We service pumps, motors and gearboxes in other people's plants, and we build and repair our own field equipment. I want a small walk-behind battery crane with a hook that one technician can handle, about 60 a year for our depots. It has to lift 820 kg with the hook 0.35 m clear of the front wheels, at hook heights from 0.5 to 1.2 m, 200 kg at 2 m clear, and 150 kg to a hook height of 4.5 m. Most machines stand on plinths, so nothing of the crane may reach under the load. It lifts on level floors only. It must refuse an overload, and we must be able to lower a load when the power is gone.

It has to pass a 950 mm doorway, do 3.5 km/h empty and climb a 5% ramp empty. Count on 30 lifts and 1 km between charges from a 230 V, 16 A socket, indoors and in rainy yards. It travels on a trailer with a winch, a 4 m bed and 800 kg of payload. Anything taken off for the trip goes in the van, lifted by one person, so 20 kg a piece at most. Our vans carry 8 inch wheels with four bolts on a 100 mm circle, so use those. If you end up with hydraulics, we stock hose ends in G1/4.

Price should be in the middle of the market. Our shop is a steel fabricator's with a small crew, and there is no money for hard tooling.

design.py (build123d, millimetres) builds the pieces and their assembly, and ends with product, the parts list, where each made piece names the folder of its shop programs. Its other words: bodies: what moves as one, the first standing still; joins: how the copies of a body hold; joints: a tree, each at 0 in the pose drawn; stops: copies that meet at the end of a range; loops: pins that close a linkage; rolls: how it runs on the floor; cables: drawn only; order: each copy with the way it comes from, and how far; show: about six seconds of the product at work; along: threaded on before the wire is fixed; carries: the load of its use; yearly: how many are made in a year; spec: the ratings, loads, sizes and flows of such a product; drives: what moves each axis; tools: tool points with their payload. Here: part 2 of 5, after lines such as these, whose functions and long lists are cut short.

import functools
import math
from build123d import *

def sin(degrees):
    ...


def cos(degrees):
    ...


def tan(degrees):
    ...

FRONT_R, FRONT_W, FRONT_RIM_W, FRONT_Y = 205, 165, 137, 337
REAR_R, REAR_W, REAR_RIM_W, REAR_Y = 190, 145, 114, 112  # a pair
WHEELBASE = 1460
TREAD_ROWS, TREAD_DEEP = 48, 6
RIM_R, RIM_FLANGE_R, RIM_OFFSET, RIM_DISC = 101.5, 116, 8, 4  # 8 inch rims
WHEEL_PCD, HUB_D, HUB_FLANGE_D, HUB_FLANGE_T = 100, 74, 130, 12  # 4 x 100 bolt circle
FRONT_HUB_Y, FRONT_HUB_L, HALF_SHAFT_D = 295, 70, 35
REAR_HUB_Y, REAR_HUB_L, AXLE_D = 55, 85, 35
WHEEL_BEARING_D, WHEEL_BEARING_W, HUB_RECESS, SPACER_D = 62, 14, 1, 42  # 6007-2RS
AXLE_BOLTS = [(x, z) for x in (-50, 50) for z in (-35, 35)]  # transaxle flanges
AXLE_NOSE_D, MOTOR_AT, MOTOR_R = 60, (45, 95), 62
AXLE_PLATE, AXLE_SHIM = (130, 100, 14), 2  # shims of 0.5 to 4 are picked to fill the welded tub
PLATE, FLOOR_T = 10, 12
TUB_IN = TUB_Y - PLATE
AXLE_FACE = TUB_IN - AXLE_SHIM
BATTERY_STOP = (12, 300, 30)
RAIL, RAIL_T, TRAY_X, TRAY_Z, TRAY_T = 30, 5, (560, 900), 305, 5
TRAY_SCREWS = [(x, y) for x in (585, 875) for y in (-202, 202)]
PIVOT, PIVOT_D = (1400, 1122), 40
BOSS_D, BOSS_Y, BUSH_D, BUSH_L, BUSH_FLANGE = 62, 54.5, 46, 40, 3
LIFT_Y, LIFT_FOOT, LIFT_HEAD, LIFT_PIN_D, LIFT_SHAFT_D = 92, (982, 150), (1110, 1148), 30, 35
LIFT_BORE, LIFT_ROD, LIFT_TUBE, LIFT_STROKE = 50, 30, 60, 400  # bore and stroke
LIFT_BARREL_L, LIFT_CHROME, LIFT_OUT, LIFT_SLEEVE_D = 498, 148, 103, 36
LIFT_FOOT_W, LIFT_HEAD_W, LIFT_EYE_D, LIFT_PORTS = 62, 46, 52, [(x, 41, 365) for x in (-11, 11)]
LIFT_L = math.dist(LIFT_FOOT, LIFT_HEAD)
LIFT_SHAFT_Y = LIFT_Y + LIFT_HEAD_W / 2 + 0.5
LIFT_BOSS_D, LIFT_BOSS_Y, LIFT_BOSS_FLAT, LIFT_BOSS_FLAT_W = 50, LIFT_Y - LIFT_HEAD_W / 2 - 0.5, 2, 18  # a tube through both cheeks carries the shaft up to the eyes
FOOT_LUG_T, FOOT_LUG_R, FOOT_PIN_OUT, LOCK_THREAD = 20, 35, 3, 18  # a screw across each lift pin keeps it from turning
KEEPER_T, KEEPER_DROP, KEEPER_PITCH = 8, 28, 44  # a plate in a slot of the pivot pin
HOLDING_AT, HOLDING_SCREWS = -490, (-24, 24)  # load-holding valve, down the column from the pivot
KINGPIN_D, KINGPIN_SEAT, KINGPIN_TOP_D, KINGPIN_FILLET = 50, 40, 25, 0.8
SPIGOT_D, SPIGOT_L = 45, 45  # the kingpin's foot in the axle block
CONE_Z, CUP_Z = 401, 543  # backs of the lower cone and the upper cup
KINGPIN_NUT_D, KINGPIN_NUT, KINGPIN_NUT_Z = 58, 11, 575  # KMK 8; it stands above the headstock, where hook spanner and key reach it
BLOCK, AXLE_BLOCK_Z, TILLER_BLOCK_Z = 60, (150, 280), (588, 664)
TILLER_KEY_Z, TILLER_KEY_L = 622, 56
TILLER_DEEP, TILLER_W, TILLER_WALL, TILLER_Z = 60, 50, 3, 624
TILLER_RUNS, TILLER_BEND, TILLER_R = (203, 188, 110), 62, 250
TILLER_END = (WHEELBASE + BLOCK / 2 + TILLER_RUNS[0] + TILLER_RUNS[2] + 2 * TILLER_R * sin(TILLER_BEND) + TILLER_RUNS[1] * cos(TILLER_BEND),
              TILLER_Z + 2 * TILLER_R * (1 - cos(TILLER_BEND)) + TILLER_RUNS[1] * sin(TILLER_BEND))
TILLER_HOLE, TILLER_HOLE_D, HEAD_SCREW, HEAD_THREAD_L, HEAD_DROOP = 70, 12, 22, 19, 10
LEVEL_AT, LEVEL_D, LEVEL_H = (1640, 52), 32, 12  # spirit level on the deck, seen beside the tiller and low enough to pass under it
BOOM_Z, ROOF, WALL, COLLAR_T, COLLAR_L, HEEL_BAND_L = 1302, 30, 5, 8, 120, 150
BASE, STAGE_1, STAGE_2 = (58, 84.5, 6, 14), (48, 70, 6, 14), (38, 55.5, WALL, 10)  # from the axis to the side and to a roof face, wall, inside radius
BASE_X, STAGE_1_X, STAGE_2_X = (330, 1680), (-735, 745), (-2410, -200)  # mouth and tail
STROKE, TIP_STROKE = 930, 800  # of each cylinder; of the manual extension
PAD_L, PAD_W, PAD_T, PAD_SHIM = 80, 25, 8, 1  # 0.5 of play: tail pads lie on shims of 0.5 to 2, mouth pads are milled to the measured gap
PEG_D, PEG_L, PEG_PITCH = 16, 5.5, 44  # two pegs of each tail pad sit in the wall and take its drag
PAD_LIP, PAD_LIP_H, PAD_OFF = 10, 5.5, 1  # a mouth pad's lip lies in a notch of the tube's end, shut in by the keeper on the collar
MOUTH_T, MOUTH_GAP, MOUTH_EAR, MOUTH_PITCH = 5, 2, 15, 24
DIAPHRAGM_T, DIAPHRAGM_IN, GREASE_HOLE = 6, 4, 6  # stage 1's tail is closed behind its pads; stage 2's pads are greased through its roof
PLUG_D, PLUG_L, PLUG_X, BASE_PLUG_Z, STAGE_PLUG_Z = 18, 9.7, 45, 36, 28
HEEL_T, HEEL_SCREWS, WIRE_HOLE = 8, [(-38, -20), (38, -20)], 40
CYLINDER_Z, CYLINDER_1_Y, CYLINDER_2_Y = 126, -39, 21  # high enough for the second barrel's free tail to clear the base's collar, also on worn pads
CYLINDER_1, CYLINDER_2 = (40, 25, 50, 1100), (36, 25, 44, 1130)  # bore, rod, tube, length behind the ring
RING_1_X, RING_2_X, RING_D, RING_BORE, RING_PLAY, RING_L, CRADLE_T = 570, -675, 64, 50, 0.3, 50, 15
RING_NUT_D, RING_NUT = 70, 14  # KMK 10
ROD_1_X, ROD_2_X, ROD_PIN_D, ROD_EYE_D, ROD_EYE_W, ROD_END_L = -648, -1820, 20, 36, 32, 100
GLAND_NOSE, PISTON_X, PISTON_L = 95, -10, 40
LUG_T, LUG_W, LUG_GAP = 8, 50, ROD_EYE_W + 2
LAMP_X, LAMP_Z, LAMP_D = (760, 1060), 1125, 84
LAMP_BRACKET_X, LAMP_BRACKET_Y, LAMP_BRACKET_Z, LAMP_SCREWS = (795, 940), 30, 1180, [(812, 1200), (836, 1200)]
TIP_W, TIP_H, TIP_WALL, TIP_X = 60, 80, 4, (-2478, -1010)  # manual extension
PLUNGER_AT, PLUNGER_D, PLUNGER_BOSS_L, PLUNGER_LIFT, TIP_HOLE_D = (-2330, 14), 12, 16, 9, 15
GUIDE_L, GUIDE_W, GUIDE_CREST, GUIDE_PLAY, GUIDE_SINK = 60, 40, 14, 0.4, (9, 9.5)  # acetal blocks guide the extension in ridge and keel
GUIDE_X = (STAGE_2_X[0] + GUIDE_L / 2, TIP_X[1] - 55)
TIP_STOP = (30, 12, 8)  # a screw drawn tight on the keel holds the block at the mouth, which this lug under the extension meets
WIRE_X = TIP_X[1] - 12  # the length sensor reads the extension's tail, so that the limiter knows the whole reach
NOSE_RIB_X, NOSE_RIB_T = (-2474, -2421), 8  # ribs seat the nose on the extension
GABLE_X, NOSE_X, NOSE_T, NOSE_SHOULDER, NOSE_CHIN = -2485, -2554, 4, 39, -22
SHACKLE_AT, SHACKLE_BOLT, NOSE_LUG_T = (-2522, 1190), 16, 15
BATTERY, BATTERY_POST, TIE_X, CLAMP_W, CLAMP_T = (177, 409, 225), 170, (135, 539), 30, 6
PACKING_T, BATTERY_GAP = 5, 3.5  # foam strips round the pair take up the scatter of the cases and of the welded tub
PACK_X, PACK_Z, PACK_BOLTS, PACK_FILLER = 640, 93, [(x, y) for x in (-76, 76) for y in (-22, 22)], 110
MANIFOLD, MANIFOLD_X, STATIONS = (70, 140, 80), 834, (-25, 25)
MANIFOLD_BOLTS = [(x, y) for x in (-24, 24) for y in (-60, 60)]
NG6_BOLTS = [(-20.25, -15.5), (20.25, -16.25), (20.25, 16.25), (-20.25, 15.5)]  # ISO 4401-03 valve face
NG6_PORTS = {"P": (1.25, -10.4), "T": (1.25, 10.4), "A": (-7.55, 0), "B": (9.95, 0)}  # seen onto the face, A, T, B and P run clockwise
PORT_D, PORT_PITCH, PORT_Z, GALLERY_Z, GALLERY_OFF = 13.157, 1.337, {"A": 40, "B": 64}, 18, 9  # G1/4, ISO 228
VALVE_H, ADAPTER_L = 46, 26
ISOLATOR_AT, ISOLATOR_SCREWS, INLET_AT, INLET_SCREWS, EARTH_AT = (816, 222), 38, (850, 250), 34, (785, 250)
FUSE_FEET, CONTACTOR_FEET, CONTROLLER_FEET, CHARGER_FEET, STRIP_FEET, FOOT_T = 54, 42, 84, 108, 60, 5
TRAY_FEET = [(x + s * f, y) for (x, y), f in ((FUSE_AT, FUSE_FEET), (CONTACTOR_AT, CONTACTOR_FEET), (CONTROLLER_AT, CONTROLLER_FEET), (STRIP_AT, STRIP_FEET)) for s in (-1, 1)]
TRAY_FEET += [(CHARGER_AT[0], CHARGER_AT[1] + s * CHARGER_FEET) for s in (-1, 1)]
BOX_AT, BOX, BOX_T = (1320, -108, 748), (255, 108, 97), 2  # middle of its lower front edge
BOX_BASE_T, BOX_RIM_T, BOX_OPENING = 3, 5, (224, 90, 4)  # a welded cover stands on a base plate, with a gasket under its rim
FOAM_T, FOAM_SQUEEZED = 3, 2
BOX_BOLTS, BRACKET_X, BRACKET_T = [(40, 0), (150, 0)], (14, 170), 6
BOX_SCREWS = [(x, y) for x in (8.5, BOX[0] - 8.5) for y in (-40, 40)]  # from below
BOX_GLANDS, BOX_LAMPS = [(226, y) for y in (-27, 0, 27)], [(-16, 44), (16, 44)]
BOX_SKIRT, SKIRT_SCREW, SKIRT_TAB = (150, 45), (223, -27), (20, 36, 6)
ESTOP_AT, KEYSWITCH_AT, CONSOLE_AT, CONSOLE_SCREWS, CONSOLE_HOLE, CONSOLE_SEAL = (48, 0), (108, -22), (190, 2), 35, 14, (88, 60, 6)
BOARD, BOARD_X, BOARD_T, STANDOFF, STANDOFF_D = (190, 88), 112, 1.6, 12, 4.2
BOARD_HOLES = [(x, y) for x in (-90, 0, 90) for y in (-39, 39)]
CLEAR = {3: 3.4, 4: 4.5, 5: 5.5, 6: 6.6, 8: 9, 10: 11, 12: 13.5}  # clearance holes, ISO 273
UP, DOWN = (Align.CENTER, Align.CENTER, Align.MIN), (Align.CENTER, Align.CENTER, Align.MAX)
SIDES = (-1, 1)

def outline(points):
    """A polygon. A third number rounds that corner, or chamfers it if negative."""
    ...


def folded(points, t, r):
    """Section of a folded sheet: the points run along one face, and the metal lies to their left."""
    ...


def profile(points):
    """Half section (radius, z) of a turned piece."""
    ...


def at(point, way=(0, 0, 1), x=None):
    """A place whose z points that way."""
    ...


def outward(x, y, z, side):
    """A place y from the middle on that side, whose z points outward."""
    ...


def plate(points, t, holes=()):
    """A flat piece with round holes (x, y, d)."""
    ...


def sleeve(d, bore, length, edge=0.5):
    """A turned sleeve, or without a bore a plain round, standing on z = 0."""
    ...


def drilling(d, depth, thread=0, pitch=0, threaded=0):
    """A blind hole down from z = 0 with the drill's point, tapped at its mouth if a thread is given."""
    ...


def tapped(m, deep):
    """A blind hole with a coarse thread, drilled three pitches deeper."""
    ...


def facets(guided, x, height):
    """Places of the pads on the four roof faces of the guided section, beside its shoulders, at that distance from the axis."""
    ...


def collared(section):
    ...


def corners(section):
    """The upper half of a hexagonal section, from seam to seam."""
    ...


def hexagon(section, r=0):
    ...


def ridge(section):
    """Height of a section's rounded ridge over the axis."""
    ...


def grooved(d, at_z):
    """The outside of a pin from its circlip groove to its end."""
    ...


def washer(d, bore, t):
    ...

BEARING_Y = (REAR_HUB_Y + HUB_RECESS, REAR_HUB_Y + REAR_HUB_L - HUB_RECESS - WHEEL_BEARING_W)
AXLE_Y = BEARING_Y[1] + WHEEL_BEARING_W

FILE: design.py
def make_bearing_spacer():
    return sleeve(SPACER_D, AXLE_D + 0.2, BEARING_Y[1] - BEARING_Y[0] - WHEEL_BEARING_W)


def make_rear_axle():
    """About its middle, tapped M12 at both ends."""
    half = AXLE_Y - 0.5
    with BuildPart() as axle:
        revolve(profile([(0, -half), (AXLE_D / 2, -half, -1), (AXLE_D / 2, half, -1), (0, half)]), Axis.Z)
        with Locations(at((0, 0, half)), at((0, 0, -half), (0, 0, -1))):
            add(tapped(12, 26), mode=Mode.SUBTRACT)
    return axle.part


def make_axle_block():
    low, high = AXLE_BLOCK_Z
    with BuildPart() as block:
        with Locations((0, 0, low)):
            Box(BLOCK, BLOCK, high - low, align=UP)
        with Locations((0, 0, REAR_R)):
            Cylinder(AXLE_D / 2 + 0.01, BLOCK, rotation=(90, 0, 0), mode=Mode.SUBTRACT)
        with Locations((0, 0, high)):
            add(drilling(SPIGOT_D, SPIGOT_L + 2), mode=Mode.SUBTRACT)  # takes the kingpin's bending off its weld
    return block.part


KINGPIN_THREAD_Z = KINGPIN_NUT_Z - 5


def make_kingpin():
    foot, top = AXLE_BLOCK_Z[1], TILLER_BLOCK_Z[1] - 1
    shank, crest, neck = KINGPIN_D / 2, KINGPIN_SEAT / 2, KINGPIN_TOP_D / 2
    seat, spigot = crest + 0.008, SPIGOT_D / 2 - 0.05  # m5 for the cones
    with BuildPart() as pin:
        revolve(profile([(0, foot - SPIGOT_L), (spigot, foot - SPIGOT_L, -1), (spigot, foot), (shank, foot), (shank, CONE_Z, -1.5), (seat, CONE_Z, KINGPIN_FILLET), (seat, KINGPIN_THREAD_Z - 1),
                         (crest, KINGPIN_THREAD_Z), (crest, TILLER_BLOCK_Z[0], -1), (neck, TILLER_BLOCK_Z[0]), (neck, top, -1), (0, top)]), Axis.Z)  # M40 x 1.5 under the neck
        with Locations((0, 0, top)):
            add(tapped(12, 26), mode=Mode.SUBTRACT)
        with BuildSketch(Plane.YZ.offset(neck - 4)):
            with Locations((0, TILLER_KEY_Z)):
                SlotOverall(TILLER_KEY_L, 8, rotation=90)  # DIN 6885 keyway
        extrude(amount=5, mode=Mode.SUBTRACT)
    return pin.part


def make_seal_sleeve():
    """Between the upper cone and its nut; the seal runs on it."""
    return sleeve(KINGPIN_D, KINGPIN_SEAT + 0.1, KINGPIN_NUT_Z - CUP_Z - TAPER_T, 0.8)


def make_tiller_block():
    height = TILLER_BLOCK_Z[1] - TILLER_BLOCK_Z[0]
    with BuildPart() as block:
        Box(BLOCK, BLOCK, height, align=UP)
        Cylinder(KINGPIN_TOP_D / 2 + 0.01, height, align=UP, mode=Mode.SUBTRACT)
        Box(KINGPIN_TOP_D / 2 + 3.3, 8, height, align=(Align.MIN, Align.CENTER, Align.MIN), mode=Mode.SUBTRACT)  # DIN 6885 keyway
    return block.part


def tiller_path():
    """The tiller's centre line, from its root."""
    lead = TILLER_R * tan(TILLER_BEND / 2)
    end = (TILLER_END[0] - WHEELBASE - BLOCK / 2, TILLER_END[1] - TILLER_Z)
    with BuildLine(Plane.XZ) as path:
        FilletPolyline((0, 0), (TILLER_RUNS[0] + lead, 0), (end[0] - TILLER_RUNS[2] - lead, end[1]), end, radius=TILLER_R)
    return path.wire()


def make_tiller():
    path = tiller_path()
    with BuildPart() as tiller:
        with BuildSketch(Plane.YZ):
            RectangleRounded(TILLER_W, TILLER_DEEP, 2 * TILLER_WALL)
            RectangleRounded(TILLER_W - 2 * TILLER_WALL, TILLER_DEEP - 2 * TILLER_WALL, TILLER_WALL, mode=Mode.SUBTRACT)
        sweep(path=path)
        with Locations((TILLER_HOLE, 0, 0)):
            Cylinder(TILLER_HOLE_D / 2, TILLER_DEEP, align=UP, mode=Mode.SUBTRACT)  # for the head's cable
        with Locations(path @ 1 - Vector(HEAD_SCREW, 0, 0)):
            Cylinder(CLEAR[8] / 2, TILLER_W, rotation=(90, 0, 0), mode=Mode.SUBTRACT)
    return tiller.part


# ================================================================ boom
def boom_half(section, length, tail=False, guided=None, plug_z=0):
    """Half a boom section, from its mouth at x = 0. Two are welded along the neutral axis. It may take tail pads, and guide another section."""
    side, roof, wall, r = section
    with BuildPart() as half:
        extrude(Plane.YZ * folded(corners(section), wall, r), length)
        if guided:
            with Locations(*facets(guided, 0, roof)[:2]):
                Box(PAD_LIP, PAD_W + 0.4, wall, align=(Align.MIN, Align.CENTER, Align.MAX), mode=Mode.SUBTRACT)
            with Locations((PLUG_X, 0, plug_z)):
                Cylinder(PLUG_D / 2 + 0.25, 2 * side, rotation=(90, 0, 0), mode=Mode.SUBTRACT)
        if tail:
            with Locations(*facets(section, length - PAD_L / 2, roof)[:2]):
                with GridLocations(PEG_PITCH, 0, 2, 1):
                    Cylinder(PEG_D / 2, wall, align=DOWN, mode=Mode.SUBTRACT)
    return half.part


def make_base_half():
    """Its grease holes lie over stage 1's tail pads with the boom out; in the keel they are drains"""
    with BuildPart() as half:
        add(boom_half(BASE, BASE_X[1] - BASE_X[0], False, STAGE_1, BASE_PLUG_Z))
        with Locations(*facets(STAGE_1, STAGE_1_X[1] - PAD_L / 2 - BASE_X[0], BASE[1])[:2]):
            Cylinder(8 / 2, BASE[2], align=DOWN, mode=Mode.SUBTRACT)  # M8 x 1
    return half.part


def make_stage_1_half():
    with BuildPart() as half:
        add(boom_half(STAGE_1, STAGE_1_X[1] - STAGE_1_X[0], True, STAGE_2, STAGE_PLUG_Z))
        with Locations(*facets(STAGE_2, STAGE_2_X[1] - PAD_L / 2 - STAGE_1_X[0], STAGE_1[1])[:2]):
            Cylinder(GREASE_HOLE / 2, STAGE_1[2], align=DOWN, mode=Mode.SUBTRACT)
    return half.part


def make_stage_diaphragm():
    side, roof, wall, r = STAGE_1
    with BuildPart() as diaphragm:
        extrude(hexagon((side - wall, roof - wall), r + 1), DIAPHRAGM_T)
        with Locations((0, HEEL_SCREWS[0][1])):
            Cylinder(WIRE_HOLE / 2, DIAPHRAGM_T, align=UP, mode=Mode.SUBTRACT)
    return diaphragm.part


def make_stage_2_upper():
    with BuildPart() as half:
        add(boom_half(STAGE_2, STAGE_2_X[1] - STAGE_2_X[0], True))
        with Locations(outward(PLUNGER_AT[0] - STAGE_2_X[0], STAGE_2[0], PLUNGER_AT[1], 1)):
            Cylinder(PLUNGER_D / 2 + 0.25, WALL, align=DOWN, mode=Mode.SUBTRACT)
    return half.part


def make_stage_2_lower():
    with BuildPart() as half:
        add(boom_half(STAGE_2, STAGE_2_X[1] - STAGE_2_X[0], True))
        with Locations((GUIDE_X[0] - STAGE_2_X[0], 0, 0)):
            Cylinder(8 / 2, 2 * STAGE_2[1], align=UP, mode=Mode.SUBTRACT)  # M8 for the extension's stop
    return half.part


def mouth_screws(section, guided, plug_z):
    """Where a keeper's screws go into the end of a collar's upper half: (y, z), two at each pad and one on each side."""
    side, roof = section[0] + COLLAR_T / 2, section[1] + COLLAR_T / 2
    spots = [(pad * Pos(0, hand * MOUTH_PITCH / 2)).position for pad in facets(guided, 0, roof)[:2] for hand in SIDES]
    return [(spot.Y, spot.Z) for spot in spots] + [(hand * side, plug_z) for hand in SIDES]


def collar_half(section, length, guided=None, plug_z=0):
    """Half a collar; at a mouth it takes the side bolts and the keeper's screws."""
    collar = collared(section)
    with BuildPart() as half:
        extrude(Plane.YZ * folded(corners(collar), *collar[2:]), length)
        if guided:
            with Locations((PLUG_X, 0, plug_z)):
                Cylinder(12 / 2, 2 * collar[0], rotation=(90, 0, 0), mode=Mode.SUBTRACT)  # M12
            with Locations(*[at((0, y, z), (-1, 0, 0)) for y, z in mouth_screws(section, guided, plug_z)]):
                add(tapped(5, 13), mode=Mode.SUBTRACT)
    return half.part


def keeper_screws(section, guided, plug_z):
    return [(y, up * z) for y, z in mouth_screws(section, guided, plug_z) if y > 0 for up in SIDES]


def mouth_keeper(section, guided, plug_z):
    """The right half of the frame on a mouth, which takes the outward drag of the pads."""
    collar = collared(section)
    with BuildPart() as keeper:
        with BuildSketch():
            add(hexagon(collar, sum(collar[2:])))
            with Locations(*keeper_screws(section, guided, plug_z)):
                Circle(MOUTH_EAR / 2)
                Circle(CLEAR[5] / 2, mode=Mode.SUBTRACT)
            add(hexagon((guided[0] + MOUTH_GAP, guided[1] + MOUTH_GAP), sum(guided[2:])), mode=Mode.SUBTRACT)
            split(bisect_by=Plane.YZ.offset(0.5))
        extrude(amount=MOUTH_T)
    return keeper.part


def make_base_keeper():
    return mouth_keeper(BASE, STAGE_1, BASE_PLUG_Z)


def make_stage_keeper():
    return mouth_keeper(STAGE_1, STAGE_2, STAGE_PLUG_Z)


def make_base_collar():
    return collar_half(BASE, COLLAR_L, STAGE_1, BASE_PLUG_Z)


def make_stage_collar():
    return collar_half(STAGE_1, COLLAR_L, STAGE_2, STAGE_PLUG_Z)


def make_heel_band():
    return collar_half(BASE, HEEL_BAND_L)


def make_heel_plate():
    with BuildPart() as heel:
        extrude(hexagon((BASE[0] + 2, BASE[1] + 2), sum(BASE[2:])), HEEL_T)
        with Locations(*HEEL_SCREWS):
            Cylinder(5 / 2, HEEL_T, align=UP, mode=Mode.SUBTRACT)  # M5
        with Locations((0, HEEL_SCREWS[0][1])):
            Cylinder(WIRE_HOLE / 2, HEEL_T, align=UP, mode=Mode.SUBTRACT)  # for the sensor's wire and its clip
    return heel.part


def cradle(y, r, section):
    """A saddle on a section's roof, under a round of radius r at the cylinders' height."""
    half, low = 0.75 * r, 52
    with BuildPart() as saddle:
        with BuildSketch():
            with Locations((y, low)):
                Rectangle(2 * half, CYLINDER_Z - 0.55 * r - low, align=(Align.CENTER, Align.MIN))
            with Locations((y, CYLINDER_Z)):
                Circle(r, mode=Mode.SUBTRACT)
            add(hexagon(section), mode=Mode.SUBTRACT)
        extrude(amount=CRADLE_T)
    return saddle.part


def make_base_cradle():
    return cradle(CYLINDER_1_Y, RING_D / 2, (BASE[0] + 0.1, BASE[1]))


def make_stage_cradle():
    return cradle(CYLINDER_2_Y, RING_D / 2, collared(STAGE_1))


def make_barrel_rest():
    return cradle(CYLINDER_1_Y, CYLINDER_1[2] / 2, collared(BASE))


def make_cylinder_ring(stock=0):
    """The barrel's shoulder bears on its top. The stage's ring alone aims the second barrel: stock is left on that face and in the bore until stage 1 is welded."""
    bore, top = (RING_BORE + RING_PLAY) / 2 - stock, RING_L + stock
    with BuildPart() as ring:
        revolve(profile([(bore, 0, -1 - stock), (RING_D / 2, 0, -1), (RING_D / 2, top, -1 - stock), (bore, top, -1 - 2 * stock)]), Axis.Z)
    return ring.part


def rod_lug(foot):
    """An upright for a rod's pin, which is its origin; foot is the height over the boom's axis where it starts."""
    return plate([(-LUG_W / 2, foot - CYLINDER_Z), (LUG_W / 2, foot - CYLINDER_Z), (LUG_W / 2, LUG_W / 2 + 3, 22), (-LUG_W / 2, LUG_W / 2 + 3, 22)], LUG_T, [(0, 0, ROD_PIN_D + 0.2)])


def make_side_lug():
    return rod_lug(12)


def make_collar_lug():
    return rod_lug(collared(STAGE_1)[1] / cos(ROOF) - (-CYLINDER_1_Y - LUG_GAP / 2 - LUG_T) * tan(ROOF))


def make_ridge_lug():
    return rod_lug(ridge(STAGE_2))


def make_cheek():
    (x, z), top = PIVOT, BOOM_Z + 10
    edge = [(810, top, 10), (810, top - 78, 30), (1030, z - 32, 60), (x + 62, z - 58, 54), (x + 40, z + 60, 100), (x, top, 10)]
    return plate(edge, PLATE, [(x, z, PIVOT_D + 0.1), (*LIFT_HEAD, LIFT_BOSS_D + 0.3)])


def make_pivot_ring():
    return washer(BOSS_D, PIVOT_D + 0.1, PLATE)


KEEPER_HOLES = [(s * KEEPER_PITCH / 2, KEEPER_DROP) for s in SIDES]
PIVOT_Y = BASE[0] + 2 * PLATE


def make_keeper_boss():
    return plate([(-36, -BOSS_D / 2, 30), (36, -BOSS_D / 2, 30), (36, 44, 8), (-36, 44, 8)], PLATE, [(0, 0, PIVOT_D + 0.1), *[(x, z, 8) for x, z in KEEPER_HOLES]])


def make_keeper():
    low, high = PIVOT_D / 2 - 5, 2 * KEEPER_DROP - PIVOT_D / 2 + 5
    return plate([(-35, low, 2), (35, low, 2), (35, high, 2), (-35, high, 2)], KEEPER_T, [(x, z, CLEAR[8]) for x, z in KEEPER_HOLES])


def make_pivot_pin():
    """About its middle. Grease runs from the nipple at +z to the room between the bushes; the keeper sits in the slot at -z."""
    r, far = PIVOT_D / 2 - 0.02, -PIVOT_Y - KEEPER_T - 8
    with BuildPart() as pin:
        revolve(profile([(0, far), (r, far, -1.5), (r, PIVOT_Y, -1), (0, PIVOT_Y)]), Axis.Z)
        with Locations((0, 0, PIVOT_Y)):
            add(drilling(7, PIVOT_Y + 2, 8, 1, 8), mode=Mode.SUBTRACT)  # M8 x 1
        Cylinder(4 / 2, PIVOT_D, rotation=(0, 90, 0), mode=Mode.SUBTRACT)
        with Locations((0, PIVOT_D / 2 - 5.1, -PIVOT_Y + 0.2)):
            Box(PIVOT_D, 6, KEEPER_T + 0.4, align=(Align.CENTER, Align.MIN, Align.MAX), mode=Mode.SUBTRACT)
    return pin.part


def make_lift_boss(stock=0):
    """About its middle; the shaft's screw seats on the flat at +y. stock is left in the bore until the boom is welded."""
    bore, r = LIFT_SHAFT_D / 2 + 0.03 - stock, LIFT_BOSS_D / 2
    with BuildPart() as boss:
        revolve(profile([(bore, -LIFT_BOSS_Y, -1 - stock), (r, -LIFT_BOSS_Y), (r, LIFT_BOSS_Y), (bore, LIFT_BOSS_Y, -1 - stock)]), Axis.Z)
        with Locations(at((0, r, 0), (0, 1, 0))):
            Box(LIFT_BOSS_D, LIFT_BOSS_FLAT_W, LIFT_BOSS_FLAT, align=DOWN, mode=Mode.SUBTRACT)
            Cylinder(CLEAR[8] / 2, r, align=DOWN, mode=Mode.SUBTRACT)
    return boss.part


LIFT_SHAFT_END = grooved(LIFT_SHAFT_D, LIFT_SHAFT_Y)[-1][1]


def make_lift_shaft():
    """About its middle; its screw comes from +y. Grease runs from a nipple in each end to the eye's bush."""
    end, top = grooved(LIFT_SHAFT_D, LIFT_SHAFT_Y), LIFT_SHAFT_END
    with BuildPart() as shaft:
        revolve(profile([(r, -z, *edge) for r, z, *edge in end[::-1]] + end), Axis.Z)
        with Locations(at((0, 0, top)), at((0, 0, -top), (0, 0, -1))):
            add(drilling(7, top - LIFT_Y + 3, 8, 1, 8), mode=Mode.SUBTRACT)  # M8 x 1
        with Locations(*[(0, 0, side * LIFT_Y) for side in SIDES]):
            Cylinder(4 / 2, LIFT_SHAFT_D, rotation=(0, 90, 0), mode=Mode.SUBTRACT)
        with Locations(at((0, LIFT_SHAFT_D / 2, 0), (0, 1, 0))):
            add(tapped(8, LOCK_THREAD), mode=Mode.SUBTRACT)
    return shaft.part


def make_lamp_bracket():
    top = BOOM_Z - BASE[1] / cos(ROOF) + (LAMP_BRACKET_Y - WALL) * tan(ROOF)
    y, z = LAMP_BRACKET_Y, LAMP_BRACKET_Z
    with BuildPart() as bracket:
        extrude(Plane.YZ.offset(LAMP_BRACKET_X[0]) * folded([(-y, top), (-y, z), (y, z), (y, top)], WALL, 5), LAMP_BRACKET_X[1] - LAMP_BRACKET_X[0])
        with Locations(*[outward(x, 0, z, 1) for x, z in LAMP_SCREWS]):
            Cylinder(5 / 2, 2 * y, mode=Mode.SUBTRACT)  # M5
    return bracket.part


def make_tail_pad():
    """Its back lies on z = 0."""
    with BuildPart() as pad:
        Box(PAD_L, PAD_W, PAD_T - PAD_SHIM, align=UP)
        with GridLocations(PEG_PITCH, 0, 2, 1):
            Cylinder(PEG_D / 2 - 0.05, PEG_L, align=DOWN)
    return pad.part


def make_pad_shim():
    corner = [(x * PAD_L / 2, y * PAD_W / 2, 2) for x, y in ((-1, -1), (1, -1), (1, 1), (-1, 1))]
    return plate(corner, PAD_SHIM, [(side * PEG_PITCH / 2, 0, PEG_D + 0.5) for side in SIDES])


def make_mouth_pad():
    """Its back lies on z = 0, its lip against the notch's floor at x = 0."""
    with BuildPart() as pad:
        extrude(Plane.XZ * outline([(-PAD_LIP, -PAD_T), (PAD_L, -PAD_T, -1.5), (PAD_L, 0), (0, 0), (0, PAD_LIP_H), (-PAD_LIP, PAD_LIP_H)]), PAD_W / 2, both=True)
    return pad.part


def make_side_plug():
    return sleeve(PLUG_D, 0, PLUG_L)


def make_plunger_boss():
    return sleeve(30, 20, PLUNGER_BOSS_L)  # M20 x 1.5


def make_extension():
    """Box tube 80 x 60 x 4; its corners clear stage 2 by nearly 4 mm."""
    with BuildPart() as tube:
        with BuildSketch(Plane.YZ.offset(TIP_X[0])):
            RectangleRounded(TIP_W, TIP_H, 2 * TIP_WALL)
            RectangleRounded(TIP_W - 2 * TIP_WALL, TIP_H - 2 * TIP_WALL, TIP_WALL, mode=Mode.SUBTRACT)
        extrude(amount=TIP_X[1] - TIP_X[0])
        with Locations(*[outward(PLUNGER_AT[0] + out, TIP_W / 2, PLUNGER_AT[1], 1) for out in (0, TIP_STROKE)]):
            Cylinder(TIP_HOLE_D / 2, TIP_WALL, align=DOWN, mode=Mode.SUBTRACT)
        with Locations(*guide_places()):
            Cylinder(5 / 2, TIP_WALL, align=DOWN, mode=Mode.SUBTRACT)  # M5
        with Locations((WIRE_X, 0, -TIP_H / 2)):
            Cylinder(6 / 2, TIP_WALL, align=UP, mode=Mode.SUBTRACT)  # the leader is spliced in here
    return tube.part


def guide_places():
    """The three blocks on the extension: over and under its tail, and over it behind the nose."""
    return [Rot(turn, 0, 0) * Pos(x, 0, TIP_H / 2) for x, turn in ((GUIDE_X[1], 0), (GUIDE_X[1], 180), (GUIDE_X[0], 0))]


def headroom(y, play=0):
    """From the extension's top up to the roof of stage 2, at y from the middle."""
    return (STAGE_2[1] - WALL - play - y * sin(ROOF)) / cos(ROOF) - TIP_H / 2


GUIDE_H = headroom(GUIDE_CREST / 2, GUIDE_PLAY)


def guide_section():
    half = [(GUIDE_W / 2, 0), *[(y, headroom(y, GUIDE_PLAY)) for y in (GUIDE_W / 2, GUIDE_CREST / 2)]]
    return half + [(-y, z) for y, z in half[::-1]]


def make_guide_block():
    """Its counterbore takes a cap screw's head, or the tip of the keel's screw."""
    with BuildPart() as block:
        extrude(Plane.YZ * outline(guide_section()), GUIDE_L / 2, both=True)
        with Locations((0, 0, GUIDE_H)):
            CounterBoreHole(CLEAR[5] / 2, GUIDE_SINK[0] / 2, GUIDE_SINK[1])
    return block.part


def make_nose_rib():
    half = TIP_W / 2 - 2 * TIP_WALL
    return plate([(-half, 0), (half, 0), (half, headroom(half)), (0, headroom(0), STAGE_2[3] + 2), (-half, headroom(half))], NOSE_RIB_T)


def make_extension_stop():
    length, width, t = TIP_STOP
    return plate([(0, -width / 2), (length, -width / 2), (length, width / 2), (0, width / 2)], t)


def make_nose_upper():
    return boom_half(STAGE_2, STAGE_2_X[0] - GABLE_X - NOSE_T)


def make_nose_lower():
    with BuildPart() as half:
        add(boom_half(STAGE_2, STAGE_2_X[0] - NOSE_X - NOSE_T))
        extrude(Plane.XZ * outline([(0, 0), (30, 0), (0, 5 - NOSE_CHIN)]), STAGE_2[0], both=True, mode=Mode.SUBTRACT)  # under the cap's slope
    return half.part


def make_nose_cap():
    apex = STAGE_2[1] / cos(ROOF)
    with BuildPart() as cap:
        extrude(Plane.XZ * folded([(GABLE_X, apex), (GABLE_X, NOSE_SHOULDER), (NOSE_X, NOSE_CHIN), (NOSE_X, -apex)], NOSE_T, 5), STAGE_2[0], both=True)
        gable = [(y, z, 0 if y else sum(STAGE_2[2:])) for y, z in corners(STAGE_2)[1:4]]
        extrude(Plane.YZ.offset(NOSE_X) * outline(gable + [(-y, -z, r) for y, z, r in gable]), COLLAR_L, mode=Mode.INTERSECT)
    return cap.part


def make_nose_cheek():
    return plate([(STAGE_2_X[0] - 20, 32, 3), (GABLE_X - 8, 32), (NOSE_X, NOSE_CHIN), (NOSE_X, -40, 3), (STAGE_2_X[0] - 52, -40, 3)], WALL)


def make_nose_lug():
    """About the shackle's bolt."""
    top = BOOM_Z - ridge(STAGE_2) - SHACKLE_AT[1]
    return plate([(-23, top), (-23, -23, 22), (15, -23, 22), (48, top)], NOSE_LUG_T, [(0, 0, SHACKLE_BOLT + 2)])


# ================================================================ under the hood, and the control box
def make_battery_clamp():
    with BuildPart() as clamp:
        Box(TIE_X[1] - TIE_X[0] + CLAMP_W, CLAMP_W, CLAMP_T, align=UP)
        with GridLocations(TIE_X[1] - TIE_X[0], 0, 2, 1):
            Cylinder(CLEAR[8] / 2, CLAMP_T, align=UP, mode=Mode.SUBTRACT)
    return clamp.part


def make_tray():
    (front, rear), y = TRAY_X, TUB_IN - 4
    holes = [*[(x, y, CLEAR[5]) for x, y in TRAY_SCREWS], *[(x, y, 5) for x, y in TRAY_FEET], (PACK_X, PACK_FILLER, 80)]  # M5 under the units; a hand hole over the filler
    return plate([(front, -y, 10), (rear, -y, 10), (rear, y, 10), (front, y, 10)], TRAY_T, holes)


def manifold_ports():
    """Places of the six G1/4 ports: P and T on the ends, then A and B of each station on the rear face."""
    ends = [at((NG6_PORTS["P"][0] - side * GALLERY_OFF, side * MANIFOLD[1] / 2, GALLERY_Z), (0, side, 0)) for side in SIDES]
    return ends + [at((MANIFOLD[0] / 2, y, PORT_Z[name]), (1, 0, 0)) for y in STATIONS for name in "AB"]


def make_manifold():
    """Two ISO 4401-03 stations on one pressure and one return gallery. The faces round the ports are milled: the seals lie on them (ISO 1179-1)."""
    top, ports = MANIFOLD[2], manifold_ports()
    reach = [MANIFOLD[1] / 2 + STATIONS[1] + 16] * 2 + [MANIFOLD[0] / 2 - NG6_PORTS[name][0] + 2 for _ in STATIONS for name in "AB"]
    with BuildPart() as block:
        Box(*MANIFOLD, align=UP)
        with Locations(*MANIFOLD_BOLTS):
            Cylinder(CLEAR[8] / 2, top, align=UP, mode=Mode.SUBTRACT)
        for place, depth in zip(ports, reach):
            with Locations(place):
                add(drilling(8, depth), mode=Mode.SUBTRACT)
                add(drilling(11.8, 16, PORT_D, PORT_PITCH, 13), mode=Mode.SUBTRACT)
        for y in STATIONS:
            with Locations(*[(u, y + v, top) for u, v in NG6_BOLTS]):
                add(tapped(5, 12), mode=Mode.SUBTRACT)
            for name, (u, v) in NG6_PORTS.items():
                way = Vector({"P": -GALLERY_OFF, "T": GALLERY_OFF}[name], 0, top - GALLERY_Z) if name in "PT" else Vector(0, 0, top - PORT_Z[name])
                with Locations(at((u, y + v, top), tuple(way.normalized())) * Pos(0, 0, 1)):
                    add(drilling(6, way.length + 1), mode=Mode.SUBTRACT)
    return block.part

def make_box_base():
    """The origin of all the box's pieces is the middle of its lower front edge."""
    length, half = BOX[0], BOX[1] / 2 - BOX_T - 0.3
    holes = [(x, y, d) for spots, d in ((BOX_BOLTS, CLEAR[6]), (BOX_GLANDS, 16.2), (BOX_SCREWS, CLEAR[4]), ([(BOARD_X + x, y) for x, y in BOARD_HOLES], STANDOFF_D)) for x, y in spots]
    return plate([(0, -half), (length, -half), (length, half), (0, half)], BOX_BASE_T, holes)


def make_skirt_tab():
    (x, z), (width, deep, t) = SKIRT_SCREW, SKIRT_TAB
    return plate([(x - width / 2, 0), (x - width / 2, -deep, 4), (x + width / 2, -deep, 4), (x + width / 2, 0)], t, [(x, z, 4)])  # M4


def box_end(holes=()):
    """Welded tight into the cover. It lands on the base when the gasket is squeezed by a third."""
    half, top = BOX[1] / 2 - BOX_T, BOX[2] - BOX_T
    return plate([(-half, BOX_BASE_T), (half, BOX_BASE_T), (half, top, BOX_T), (-half, top, BOX_T)], BOX_T, holes)


def make_box_front():
    return box_end([(y, z, 16.2) for y, z in BOX_LAMPS])


def make_box_back():
    return box_end()


def box_frame(t, hole, less=0):
    """A frame that fills the cover, less that much all round."""
    with BuildPart() as frame:
        with BuildSketch():
            with Locations((BOX[0] / 2, 0)):
                Rectangle(BOX[0] - 2 * (BOX_T + less), BOX[1] - 2 * (BOX_T + less))
                RectangleRounded(*BOX_OPENING, mode=Mode.SUBTRACT)
            with Locations(*BOX_SCREWS):
                Circle(hole / 2, mode=Mode.SUBTRACT)
        extrude(amount=t)
    return frame.part


def make_box_rim():
    return box_frame(BOX_RIM_T, 4)  # M4


def make_box_gasket():
    return box_frame(FOAM_T, CLEAR[4], 0.3)


def make_console_gasket():
    with BuildPart() as gasket:
        with BuildSketch():
            RectangleRounded(*CONSOLE_SEAL)
            Circle(CONSOLE_HOLE / 2, mode=Mode.SUBTRACT)
            with GridLocations(2 * CONSOLE_SCREWS, 0, 2, 1):
                Circle(CLEAR[4] / 2, mode=Mode.SUBTRACT)
        extrude(amount=FOAM_T)
    return gasket.part


def make_box_lid():
    (length, width, height), t = BOX, BOX_T
    with BuildPart() as lid:
        extrude(Plane.YZ * folded([(width / 2, 0), (width / 2, height), (-width / 2, height), (-width / 2, 0)], t, t), length)
        skirt = [(BOX_SKIRT[0] - 20, 0), (BOX_SKIRT[0], -BOX_SKIRT[1], 5), (length, -BOX_SKIRT[1], 5), (length, 0)]  # guards the glands
        extrude(Plane.XZ.offset(width / 2 - t) * outline(skirt), t)
        for spots, d in (([ESTOP_AT, KEYSWITCH_AT], 22.3), ([CONSOLE_AT], CONSOLE_HOLE), ([(CONSOLE_AT[0] + s * CONSOLE_SCREWS, CONSOLE_AT[1]) for s in SIDES], CLEAR[4])):  # IEC 60947-5-1 panel holes
            with Locations(*[(x, y, height) for x, y in spots]):
                Cylinder(d / 2, t, align=DOWN, mode=Mode.SUBTRACT)
        with Locations((KEYSWITCH_AT[0], KEYSWITCH_AT[1] + 11, height)):
            Box(3.2, 3.9, t, align=DOWN, mode=Mode.SUBTRACT)  # notch for the key switch's lug
        with Locations(outward(SKIRT_SCREW[0], width / 2, SKIRT_SCREW[1], -1)):
            Cylinder(CLEAR[4] / 2, t, align=DOWN, mode=Mode.SUBTRACT)
    return lid.part


def make_limiter_board():
    with BuildPart() as board:
        with BuildSketch():
            RectangleRounded(*BOARD, 3)
            with Locations(*BOARD_HOLES):
                Circle(3.2 / 2, mode=Mode.SUBTRACT)
        extrude(amount=BOARD_T)
    return board.part


# ================================================================ bought: wheels and transaxle
def rim_line(width):
    """Where the tyre lies on its rim: (radius, z) from flange to flange."""
    h = width / 2
    half = [(RIM_FLANGE_R, h + 9), (RIM_FLANGE_R - 2, h + 2), (RIM_R + 2, h), (RIM_R, h - 3), (RIM_R, h - 20), (RIM_R - 9, h - 30)]
    return [(r, -z) for r, z in half] + half[::-1]


def rim(width):
    seat, well = RIM_OFFSET, RIM_R - 11
    with BuildPart() as wheel:
        revolve(Plane.XZ * folded(rim_line(width), 3, 0), Axis.Z)
        revolve(Plane.XZ * folded([(HUB_D / 2 + 0.2, seat), (HUB_FLANGE_D / 2 + 3, seat), (well - 8, seat + 13), (well, seat + 13)], RIM_DISC, 0), Axis.Z)
        with PolarLocations(WHEEL_PCD / 2, 4, 45):
            Cylinder(CLEAR[12] / 2, width, mode=Mode.SUBTRACT)
    return wheel.part


def tyre(radius, width, rim_width):
    """A turf tyre: staggered rows of six-sided blocks on a crowned carcass."""
    half, shoulder, floor = width / 2, width / 2 - 7, radius - TREAD_DEEP
    bead, step, long = rim_line(rim_width)[1:-1], shoulder / 2, math.pi * radius / TREAD_ROWS - 2.5

    def crown(r, edge):
        rows = [(r - 9, edge), (r - 2.5, 1.25 * step), (r, 0.6 * step)]
        return [(x, -z) for x, z in rows] + rows[::-1]

    with BuildSketch(Plane.XZ) as carcass:
        with BuildLine():
            Polyline(*bead)
            Polyline(*crown(floor, shoulder))
            for side in SIDES:
                ThreePointArc((bead[0][0], -side * bead[0][1]), ((floor + RIM_FLANGE_R) / 2 - 3, side * half), (floor - 9, side * shoulder))
        make_face()
    with BuildPart() as band:
        revolve(profile([*crown(radius, shoulder - 1), (floor - 14, shoulder - 1), (floor - 14, 1 - shoulder)]), Axis.Z)
    lug = outline([(-long + 2.5, 2 - step / 2), (long - 2.5, 2 - step / 2), (long + 2, 0), (long - 2.5, step / 2 - 2), (-long + 2.5, step / 2 - 2), (-long - 2, 0)])
    with BuildPart() as rows:
        for k in range(-4, 5):
            extrude(Rot(0, 0, k % 2 * 360 / TREAD_ROWS) * Plane.YZ.offset(RIM_FLANGE_R) * Pos(0, k * step / 2) * lug, radius)
        add(band.part, mode=Mode.INTERSECT)
    with BuildPart() as whole:
        revolve(carcass.sketch, Axis.Z)
        with PolarLocations(0, TREAD_ROWS // 2):
            add(rows.part)
    return whole.part


def make_front_tyre():
    return tyre(FRONT_R, FRONT_W, FRONT_RIM_W)


def make_rear_tyre():
    return tyre(REAR_R, REAR_W, REAR_RIM_W)


def make_front_rim():
    return rim(FRONT_RIM_W)


def make_rear_rim():
    return rim(REAR_RIM_W)


def round_y(x, z, d, y0, y1, edge=0):
    """A round along y."""
    return at((x, y0, z), (0, 1, 0)) * sleeve(d, 0, y1 - y0, edge)


AXLE_FLANGE, SHAFT_ROOT, SHAFT_COLLAR = 18, 130, 200
AXLE_BOLT_L = 35  # right through the aluminium flange, also with the thickest shim
MOTOR_STUDS = [(MOTOR_AT[0] + MOTOR_R + 14, y, MOTOR_AT[1] + 10) for y in (90, 120)]
BRAKE_LEAD = (MOTOR_AT[0] + 48, 178, MOTOR_AT[1] + 10)


def make_transaxle():
    """About the axle's middle: axle tube, gearcase, motor and brake."""
    with BuildPart() as case:
        add(round_y(0, 0, AXLE_NOSE_D, -FRONT_HUB_Y + 10, FRONT_HUB_Y - 10, 2))
        add(round_y(0, 0, 80, -AXLE_FACE + 2, AXLE_FACE - 2))
        with BuildSketch(Plane.XZ.offset(30)):
            Circle(78)
            with Locations(MOTOR_AT):
                Circle(MOTOR_R + 4)
            make_hull()
        extrude(amount=80)
        add(round_y(*MOTOR_AT, 2 * MOTOR_R, -31, 150, 3))
        add(round_y(*MOTOR_AT, 100, 149, 200, 5))  # spring-applied brake
        for side in SIDES:
            with BuildSketch(Plane.XZ.offset(side * (AXLE_FACE - AXLE_FLANGE / 2))):
                RectangleRounded(*AXLE_PLATE)
                with Locations(*AXLE_BOLTS):
                    Circle(12 / 2, mode=Mode.SUBTRACT)
            extrude(amount=AXLE_FLANGE / 2, both=True)
            with Locations(outward(0, 0, 0, side)):
                with Locations((0, 0, SHAFT_ROOT - 1)):
                    Cylinder(HALF_SHAFT_D / 2 + 0.03, FRONT_HUB_Y, align=UP, mode=Mode.SUBTRACT)
                with Locations((0, 0, SHAFT_COLLAR)):
                    Cylinder(24.1, 20.2, mode=Mode.SUBTRACT)
        with Locations(*[at(p, (1, 0, 0)) for p in MOTOR_STUDS]):
            Cylinder(4, 20, align=DOWN)
    return case.part


KEY_Y = FRONT_HUB_Y + 28


def make_half_shaft():
    r, end = HALF_SHAFT_D / 2, FRONT_HUB_Y + FRONT_HUB_L - 1
    with BuildPart() as half:
        revolve(profile([(0, SHAFT_ROOT), (r, SHAFT_ROOT), (r, SHAFT_COLLAR - 10), (24, SHAFT_COLLAR - 10), (24, SHAFT_COLLAR + 10), (r, SHAFT_COLLAR + 10),
                         (r, FRONT_HUB_Y - 9), (23, FRONT_HUB_Y - 9), (23, FRONT_HUB_Y), (r, FRONT_HUB_Y), (r, end, -1), (0, end)]), Axis.Z)
        with Locations((0, 0, end)):
            add(tapped(12, 26), mode=Mode.SUBTRACT)
        with BuildSketch(Plane.YZ.offset(r - 5)):
            with Locations((0, KEY_Y)):
                SlotOverall(50, 10, rotation=90)  # DIN 6885 keyway
        extrude(amount=6, mode=Mode.SUBTRACT)
    return half.part


def parallel_key(width, height, length):
    with BuildPart() as key:
        with BuildSketch():
            SlotOverall(length, width)
        extrude(amount=height)
    return key.part


# ================================================================ bought: hydraulics
def eye(d, width, bore, neck, neck_w):
    """A cylinder's eye on a pin along y; its neck runs along +z."""
    with BuildPart() as end:
        Cylinder(d / 2, width, rotation=(90, 0, 0))
        Box(neck_w, min(width, neck_w), neck, align=UP)
        Cylinder(bore / 2 + 0.05, width, rotation=(90, 0, 0), mode=Mode.SUBTRACT)
    return end.part


LIFT_BASE, LIFT_PISTON = 36, 30
LIFT_SHANK = LIFT_L - LIFT_BARREL_L - LIFT_CHROME
EYE_NIPPLES = [Rot(0, side * 75, 0) * Pos(0, 0, LIFT_EYE_D / 2 + 3) for side in SIDES]


def make_lift_barrel():
    top = LIFT_BASE + LIFT_STROKE + LIFT_PISTON
    with BuildPart() as barrel:
        revolve(profile([(0, LIFT_BASE - 12), (LIFT_TUBE / 2, LIFT_BASE - 12, -2), (LIFT_TUBE / 2, LIFT_BARREL_L, -2), (LIFT_ROD / 2 + 0.05, LIFT_BARREL_L),
                         (LIFT_ROD / 2 + 0.05, top), (LIFT_BORE / 2, top), (LIFT_BORE / 2, LIFT_BASE), (0, LIFT_BASE)]), Axis.Z)
        add(eye(LIFT_EYE_D, LIFT_FOOT_W, LIFT_PIN_D, LIFT_BASE - 8, 40))
        with Locations((0, 39, LIFT_PORTS[0][2] - 35)):
            Box(44, 24, 30)  # port block with a hose-burst valve
        with Locations(*LIFT_PORTS):
            Cylinder(8, 22, align=DOWN)
        with Locations(*EYE_NIPPLES):  # a grease boss on each side of the eye; the rear one is used
            Cylinder(7, 10, align=DOWN)
            Cylinder(8 / 2, 7, align=DOWN, mode=Mode.SUBTRACT)  # M8 x 1
    return barrel.part


def make_lift_rod():
    low = LIFT_BASE + LIFT_OUT
    with BuildPart() as rod:
        revolve(profile([(0, low), (LIFT_BORE / 2 - 0.05, low), (LIFT_BORE / 2 - 0.05, low + LIFT_PISTON), (LIFT_ROD / 2, low + LIFT_PISTON),
                         (LIFT_ROD / 2, LIFT_L - LIFT_SHANK + 40), (0, LIFT_L - LIFT_SHANK + 40)]), Axis.Z)
    return rod.part


def make_lift_rod_end():
    low = LIFT_L - LIFT_SHANK
    with BuildPart() as end:
        revolve(profile([(LIFT_ROD / 2, low), (LIFT_SLEEVE_D / 2, low, -1), (LIFT_SLEEVE_D / 2, LIFT_L - 18), (0, LIFT_L - 18), (0, low + 40), (LIFT_ROD / 2, low + 40)]), Axis.Z)
        add(round_y(0, LIFT_L, LIFT_EYE_D, -LIFT_HEAD_W / 2, LIFT_HEAD_W / 2, 1.5))
        with Locations((0, 0, LIFT_L)):
            Cylinder(LIFT_SHAFT_D / 2 + 0.02, LIFT_HEAD_W, rotation=(90, 0, 0), mode=Mode.SUBTRACT)
    return end.part


PORT_UP, VALVE_BACK, FEED_Y = 38, 60, -11


def telescope_barrel(size, clamp, pipes, band=0):
    """Along z from the shoulder that bears on its ring; +y is up. The head has an M50 x 1.5 thread. Its pipe clamp holds pipes (x, d), and may sit on a band."""
    bore, rod, tube, length = size
    head, base = RING_BORE / 2, PISTON_X + PISTON_L + STROKE
    with BuildPart() as barrel:
        revolve(profile([(rod / 2 + 0.05, -GLAND_NOSE), (20, -GLAND_NOSE, -3), (20, -RING_L - RING_NUT - 3), (head, -RING_L - RING_NUT - 3, -1), (head, 0), (head + 4, 0), (head + 4, 8), (tube / 2, 8),
                         (tube / 2, length, -2), (0, length), (0, base), (bore / 2, base), (bore / 2, PISTON_X), (rod / 2 + 0.05, PISTON_X)]), Axis.Z)
        with Locations((0, bore / 2 + 2, 30)):
            Box(18, PORT_UP + 8 - bore / 2 - 2, 22, align=(Align.CENTER, Align.MIN, Align.CENTER))  # rod-side port
        with Locations((0, 0, length - VALVE_BACK)):
            Box(34, PORT_UP + 8, 70, align=(Align.CENTER, Align.MIN, Align.CENTER))  # holding valve
        with Locations((0, bore / 2 + 2, clamp)):
            Box(34, PORT_UP + 7 - bore / 2 - 2, 50, align=(Align.CENTER, Align.MIN, Align.CENTER))
        with Locations((0, 0, clamp - 30)):
            if band:
                add(sleeve(tube + 2 * band, tube - 1, 60))
            for x, d in pipes:
                with Locations((x, PORT_UP)):
                    Cylinder(d / 2 + 0.1, 60, align=UP, mode=Mode.SUBTRACT)
    return barrel.part


def telescope_rod(size, reach):
    """Drawn fully out; reach is from the barrel's shoulder to the rod's pin."""
    bore, rod = size[:2]
    tip = ROD_END_L - 25 - reach
    with BuildPart() as piece:
        revolve(profile([(0, tip), (rod / 2, tip), (rod / 2, PISTON_X), (bore / 2 - 0.05, PISTON_X), (bore / 2 - 0.05, PISTON_X + PISTON_L), (0, PISTON_X + PISTON_L)]), Axis.Z)
    return piece.part


def rod_end(size, neck, ports=()):
    """The pin lies along y, the rod toward +z, the feed ports toward -x."""
    with BuildPart() as end:
        with Locations((0, 0, 15)):
            Cylinder(size[1] / 2 + 2.5, ROD_END_L - 15, align=UP)
        add(eye(ROD_EYE_D, ROD_EYE_W, ROD_PIN_D, neck, ROD_EYE_W))
        with Locations((0, 0, ROD_END_L)):
            Cylinder(size[1] / 2, 25, align=DOWN, mode=Mode.SUBTRACT)
        for z in ports:
            with Locations(at((-ROD_EYE_W / 2, 0, z), (-1, 0, 0))):
                Cylinder(PORT_D / 2, 14, align=DOWN, mode=Mode.SUBTRACT)
    return end.part


def slotted_nut(d, bore, height):
    with BuildPart() as nut:
        add(sleeve(d, bore, height, 0.8))
        with PolarLocations(d / 2, 4, 45):
            Box(4, 6, height, align=UP, mode=Mode.SUBTRACT)
    return nut.part


def make_hose_adapter():
    with BuildPart() as adapter:
        Cylinder(PORT_D / 2, 11, align=DOWN)
        with BuildSketch():
            RegularPolygon(19 / 2, 6, major_radius=False, rotation=30)
        extrude(amount=8)
        Cylinder(8, ADAPTER_L, align=UP)
        Cylinder(3, 3 * ADAPTER_L, mode=Mode.SUBTRACT)
    return adapter.part


COUPLING_NUT, COUPLING_L, COUPLING_PORT = 14, 18, 13


def make_pipe_coupling():
    """The pipe comes down through its nut to z = 0; a hose end is screwed up into its G1/4 port."""
    with BuildPart() as coupling:
        with BuildSketch():
            RegularPolygon(17 / 2, 6, major_radius=False)
            Circle(8 / 2, mode=Mode.SUBTRACT)
        extrude(amount=COUPLING_NUT)
        with BuildSketch():
            RegularPolygon(19 / 2, 6, major_radius=False)
            Circle(3, mode=Mode.SUBTRACT)
        extrude(amount=-COUPLING_L)
        with Locations((0, 0, -COUPLING_L)):
            Cylinder(PORT_D / 2, COUPLING_PORT, align=UP, mode=Mode.SUBTRACT)
    return coupling.part


PACK_FOOT, PACK_PORTS = 8, [(60 + ADAPTER_L, 0, z) for z in (36, 64)]
PUMP_STUDS, PACK_MINUS, PACK_PLUG = [(84 + x, -148, PACK_Z + 10) for x in (-10, 10)], (-76, -160, PACK_Z), (75, 0, 130)


def make_power_pack():
    """On its foot: centre block with pump, relief and dump valves, then the motor and its speed controller."""
    with BuildPart() as pack:
        Box(176, 70, PACK_FOOT, align=UP)
        Box(120, 70, PACK_Z + 62, align=UP)
        with Locations(*PACK_BOLTS):
            Cylinder(CLEAR[8] / 2, PACK_FOOT, align=UP, mode=Mode.SUBTRACT)
        add(round_y(0, PACK_Z, 124, -178, -34, 4))
        add(round_y(0, PACK_Z, 100, -186, -172, 4))
        add(round_y(0, PACK_Z, 96, 30, 47, 1))  # the tank's spigot
        with Locations((81, -92, PACK_Z)):
            Box(46, 76, 80)
        with Locations(*[at(p, (0, -1, 0)) for p in PUMP_STUDS], at(PACK_MINUS, (-1, 0, 0))):
            Cylinder(4, 20, align=DOWN)
        with Locations(*[at(p, (1, 0, 0)) for p in PACK_PORTS]):
            Cylinder(8, ADAPTER_L, align=DOWN)
        with Locations(PACK_PLUG):
            Box(15, 20, 20, align=(Align.MAX, Align.CENTER, Align.CENTER))
    return pack.part


def make_oil_tank():
    with BuildPart() as tank:
        with Locations((0, 35, PACK_Z)):
            Box(180, 150, 180, align=(Align.CENTER, Align.MIN, Align.CENTER))
        fillet(tank.edges().filter_by(lambda e: e.center().Y > 36), 20)
        add(round_y(0, PACK_Z, 96, 30, 47), mode=Mode.SUBTRACT)
        with Locations((0, PACK_FILLER, PACK_Z + 90)):
            add(sleeve(50, 0, 20, 2))  # filler and breather
    return tank.part


COIL_PLUGS = [(side * 62, 0, VALVE_H + 26) for side in SIDES]


def make_solenoid_valve():
    with BuildPart() as valve:
        Box(66, 45, VALVE_H, align=UP)
        with Locations(at((-100, 0, VALVE_H / 2), (1, 0, 0))):
            add(sleeve(44, 0, 200, 4))
        with Locations(*COIL_PLUGS):
            Cylinder(5, 8, align=DOWN)  # the plug's gland
            with Locations((0, 0, -6)):
                Box(28, 28, 26, align=DOWN)
        with Locations(*NG6_BOLTS):
            Cylinder(CLEAR[5] / 2, VALVE_H, align=UP, mode=Mode.SUBTRACT)
        with Locations(*NG6_PORTS.values()):
            Cylinder(3, 12, align=UP, mode=Mode.SUBTRACT)
    return valve.part


HOLDING_H = 42
HOLDING_PORTS = [(x, y, HOLDING_H + 20) for x in (-26, 26) for y in (-22, 0, 22)]
TRANSMITTERS = [(40 + 55, y, HOLDING_H / 2) for y in (-16, 16)]


def make_holding_valve():
    """Its back lies on the column, x up. Supply ports in the middle, cylinder ports outside, two pressure transmitters on top.
    The knob on its right lets the boom down without power: the oil runs through the idle spool to the tank"""
    with BuildPart() as valve:
        Box(80, 70, HOLDING_H, align=UP)
        chamfer(valve.edges().filter_by(Axis.Z), 2)
        with Locations(*[(0, y) for y in HOLDING_SCREWS]):
            Cylinder(CLEAR[6] / 2, HOLDING_H, align=UP, mode=Mode.SUBTRACT)
        with Locations(*HOLDING_PORTS):
            Cylinder(8, 20, align=DOWN)
        with Locations(*[at(p, (1, 0, 0)) for p in TRANSMITTERS]):
            Cylinder(11, 55, align=DOWN)
        with Locations(at((0, 34, 28), (0, 1, 0))):
            Cylinder(5, 14, align=UP)
            with Locations((0, 0, 12)):
                add(sleeve(22, 0, 12, 2))
    return valve.part


# ================================================================ bought: electrics, as cases with their fixings and terminals
POST_TOP = BATTERY[2] + 20


def make_battery():
    with BuildPart() as battery:
        Box(*BATTERY, align=UP)
        fillet(battery.edges().filter_by(Axis.Z), 8)
        with Locations(*[(0, side * BATTERY_POST, POST_TOP) for side in SIDES]):
            Cylinder(10, 20, align=DOWN)  # posts with their clamps
    return battery.part


def make_battery_packing():
    """Its sticky back lies on x = 0."""
    with BuildPart() as strip:
        Box(PACKING_T, *BATTERY_STOP[1:], align=(Align.MAX, Align.CENTER, Align.MIN))
    return strip.part


def footed(size, feet, studs, fins=0):
    """An electrical unit on a flange with two holes along x; studs are the tips of its terminals."""
    with BuildPart() as unit:
        Box(2 * feet + 14, min(size[1], 60), FOOT_T, align=UP)
        Box(*size, align=UP)
        fillet(unit.edges().filter_by(Axis.Z).filter_by(lambda e: e.length > FOOT_T + 1), 3)
        if fins:
            with Locations((0, 0, size[2])):
                with GridLocations(0, size[1] / (fins + 1), 1, fins):
                    Box(size[0] - 70, 5, 10, align=DOWN, mode=Mode.SUBTRACT)
        with GridLocations(2 * feet, 0, 2, 1):
            Cylinder(CLEAR[5] / 2, FOOT_T, align=UP, mode=Mode.SUBTRACT)
        with Locations(*studs):
            Cylinder(4, 14, align=DOWN)
    return unit.part


FUSE_STUDS = {"in": (-28, -12, 42), "main": (28, -12, 42), "charger": (-28, 14, 42), "feed": (4, 14, 42), "control": (28, 14, 42)}
CONTACTOR_STUDS = {"in": (16, -10, 72), "out": (-16, -10, 72), "coil": (0, 15, 72)}
CONTROLLER_STUDS = {"M1": (-55, 25, 57), "M2": (-55, 0, 57), "minus": (-20, -28, 57), "plus": (50, -28, 57), "plug": (55, 20, 57), "brake": (-20, 28, 57)}
CHARGER_STUDS = {"plus": (-84, 35, 72), "minus": (-84, 10, 72), "inhibit": (-84, -15, 72), "mains": (84, -30, 72)}
STRIP_STUDS = [(x, y, 37) for y in (-12, 12) for x in range(-42, 43, 14)] + [(42, 0, 37)]


def make_fuse_holder():
    return footed((86, 56, 30), FUSE_FEET, FUSE_STUDS.values())


def make_contactor():
    return footed((62, 50, 60), CONTACTOR_FEET, CONTACTOR_STUDS.values())


def make_controller():
    return footed((148, 90, 45), CONTROLLER_FEET, CONTROLLER_STUDS.values())


def make_charger():
    return footed((196, 110, 60), CHARGER_FEET, CHARGER_STUDS.values(), 8)


def make_terminal_strip():
    return footed((100, 44, 25), STRIP_FEET, STRIP_STUDS)


ISOLATOR_STUDS = [(side * 13, 0, -56) for side in SIDES]


def make_main_switch():
    """Its flange lies against the inside of the wall, at z = 0."""
    with BuildPart() as switch:
        with BuildSketch():
            SlotOverall(2 * ISOLATOR_SCREWS + 18, 40)
            with GridLocations(2 * ISOLATOR_SCREWS, 0, 2, 1):
                Circle(CLEAR[5] / 2, mode=Mode.SUBTRACT)
        extrude(amount=-5)
        Cylinder(25, 40, align=DOWN)
        Cylinder(12.5, PLATE + 8, align=UP)
        Cylinder(5.05, PLATE + 8, align=UP, mode=Mode.SUBTRACT)
        Cylinder(8.5, 6.2, align=UP, mode=Mode.SUBTRACT)
        Box(4.4, 8.2, PLATE + 8, align=(Align.CENTER, Align.MIN, Align.MIN), mode=Mode.SUBTRACT)  # the key comes out when it is off
        with Locations(*ISOLATOR_STUDS):
            Cylinder(5, 18, align=UP)
    return switch.part


def make_main_key():
    with BuildPart() as key:
        Cylinder(5, PLATE + 12, align=UP)
        Box(8, 4, 6, align=(Align.MIN, Align.CENTER, Align.MIN))  # its bit
        with BuildSketch(Plane.XY.offset(PLATE + 10)):
            with Locations((8, 0)):
                SlotOverall(48, 14)
        extrude(amount=14)
    return key.part


def make_mains_inlet():
    with BuildPart() as inlet:
        with BuildSketch():
            RectangleRounded(2 * INLET_SCREWS + 16, 56, 8)
            with GridLocations(2 * INLET_SCREWS, 0, 2, 1):
                Circle(CLEAR[5] / 2, mode=Mode.SUBTRACT)
        extrude(amount=5)
        Cylinder(22.5, 30, align=DOWN)
        add(sleeve(50, 44, 30))
        with PolarLocations(9, 3, 90):
            Cylinder(2.5, 24, align=UP)
    return inlet.part


def make_console():
    """The boom's two levers, with the radio receiver and its aerial."""
    with BuildPart() as console:
        extrude(Plane.YZ * outline([(36, 0), (36, 100, 6), (-2, 100, 10), (-34, 25, 6), (-34, 0)]), 48, both=True)
        with Locations((-28, 27, 100), (-28, 5, 100)):
            Cylinder(4, 20)
            with Locations((0, 0, 8)):
                add(sleeve(15, 0, 30, 3))
        with Locations((10, 28, 100)):
            Cylinder(1.5, 95, align=UP)
        with GridLocations(2 * CONSOLE_SCREWS, 0, 2, 1):
            Cylinder(4 / 2, 10, align=UP, mode=Mode.SUBTRACT)
        with BuildSketch():
            RectangleRounded(CONSOLE_SEAL[0] + 1, CONSOLE_SEAL[1] + 1, CONSOLE_SEAL[2])
        extrude(amount=FOAM_SQUEEZED, mode=Mode.SUBTRACT)
    return console.part


SENSOR_D, SENSOR_H = 62, 44


def make_boom_sensor():
    pitch = HEEL_SCREWS[1][0]
    with BuildPart() as sensor:
        with BuildSketch():
            SlotOverall(2 * pitch + 16, 40)
            with GridLocations(2 * pitch, 0, 2, 1):
                Circle(CLEAR[5] / 2, mode=Mode.SUBTRACT)
        extrude(amount=4)
        add(sleeve(SENSOR_D, 0, SENSOR_H, 2))
    return sensor.part


def make_spirit_level():
    """Its glass is sunk behind the rim."""
    with BuildPart() as level:
        add(sleeve(LEVEL_D, 0, LEVEL_H))
        with Locations((0, 0, LEVEL_H)):
            Cylinder(LEVEL_D / 2 - 4, 1, align=DOWN, mode=Mode.SUBTRACT)
    return level.part


def make_work_lamp():
    """Drawn where it hangs; its yoke straddles the bracket."""
    middle, r = (LAMP_SCREWS[0][0] + LAMP_SCREWS[1][0]) / 2, LAMP_D / 2
    y, floor, top = LAMP_BRACKET_Y, LAMP_BRACKET_Z - 1, LAMP_SCREWS[0][1] + 8
    with BuildPart() as lamp:
        with Locations(at((0, 0, LAMP_Z), (1, 0, 0))):
            add(sleeve(LAMP_D + 4, 0, 120, 6).moved(Pos(0, 0, LAMP_X[0])))
            add(sleeve(LAMP_D - 8, 0, LAMP_X[1] - LAMP_X[0] - 10, 8).moved(Pos(0, 0, LAMP_X[0] + 10)))
        with Locations((middle, 0, LAMP_Z + r - 8)):
            Box(40, 24, floor - LAMP_Z - r + 6, align=UP)
        extrude(Plane.YZ.offset(middle) * folded([(y, top), (y, floor), (-y, floor), (-y, top)], 4, 2), 21, both=True)
        with Locations(*[outward(x, 0, z, 1) for x, z in LAMP_SCREWS]):
            Cylinder(CLEAR[5] / 2, 4 * y, mode=Mode.SUBTRACT)
    return lamp.part


HEAD = Rot(0, HEAD_DROOP, 0)
HEAD_ROWS = [(8, 58, 66), (35, 100, 68), (80, 165, 60), (125, 110, 56), (165, 92, 52), (210, 86, 42)]  # x, width, height
THROTTLE_X, THROTTLE_Y, HEAD_SPIGOT = 172, 47, 45
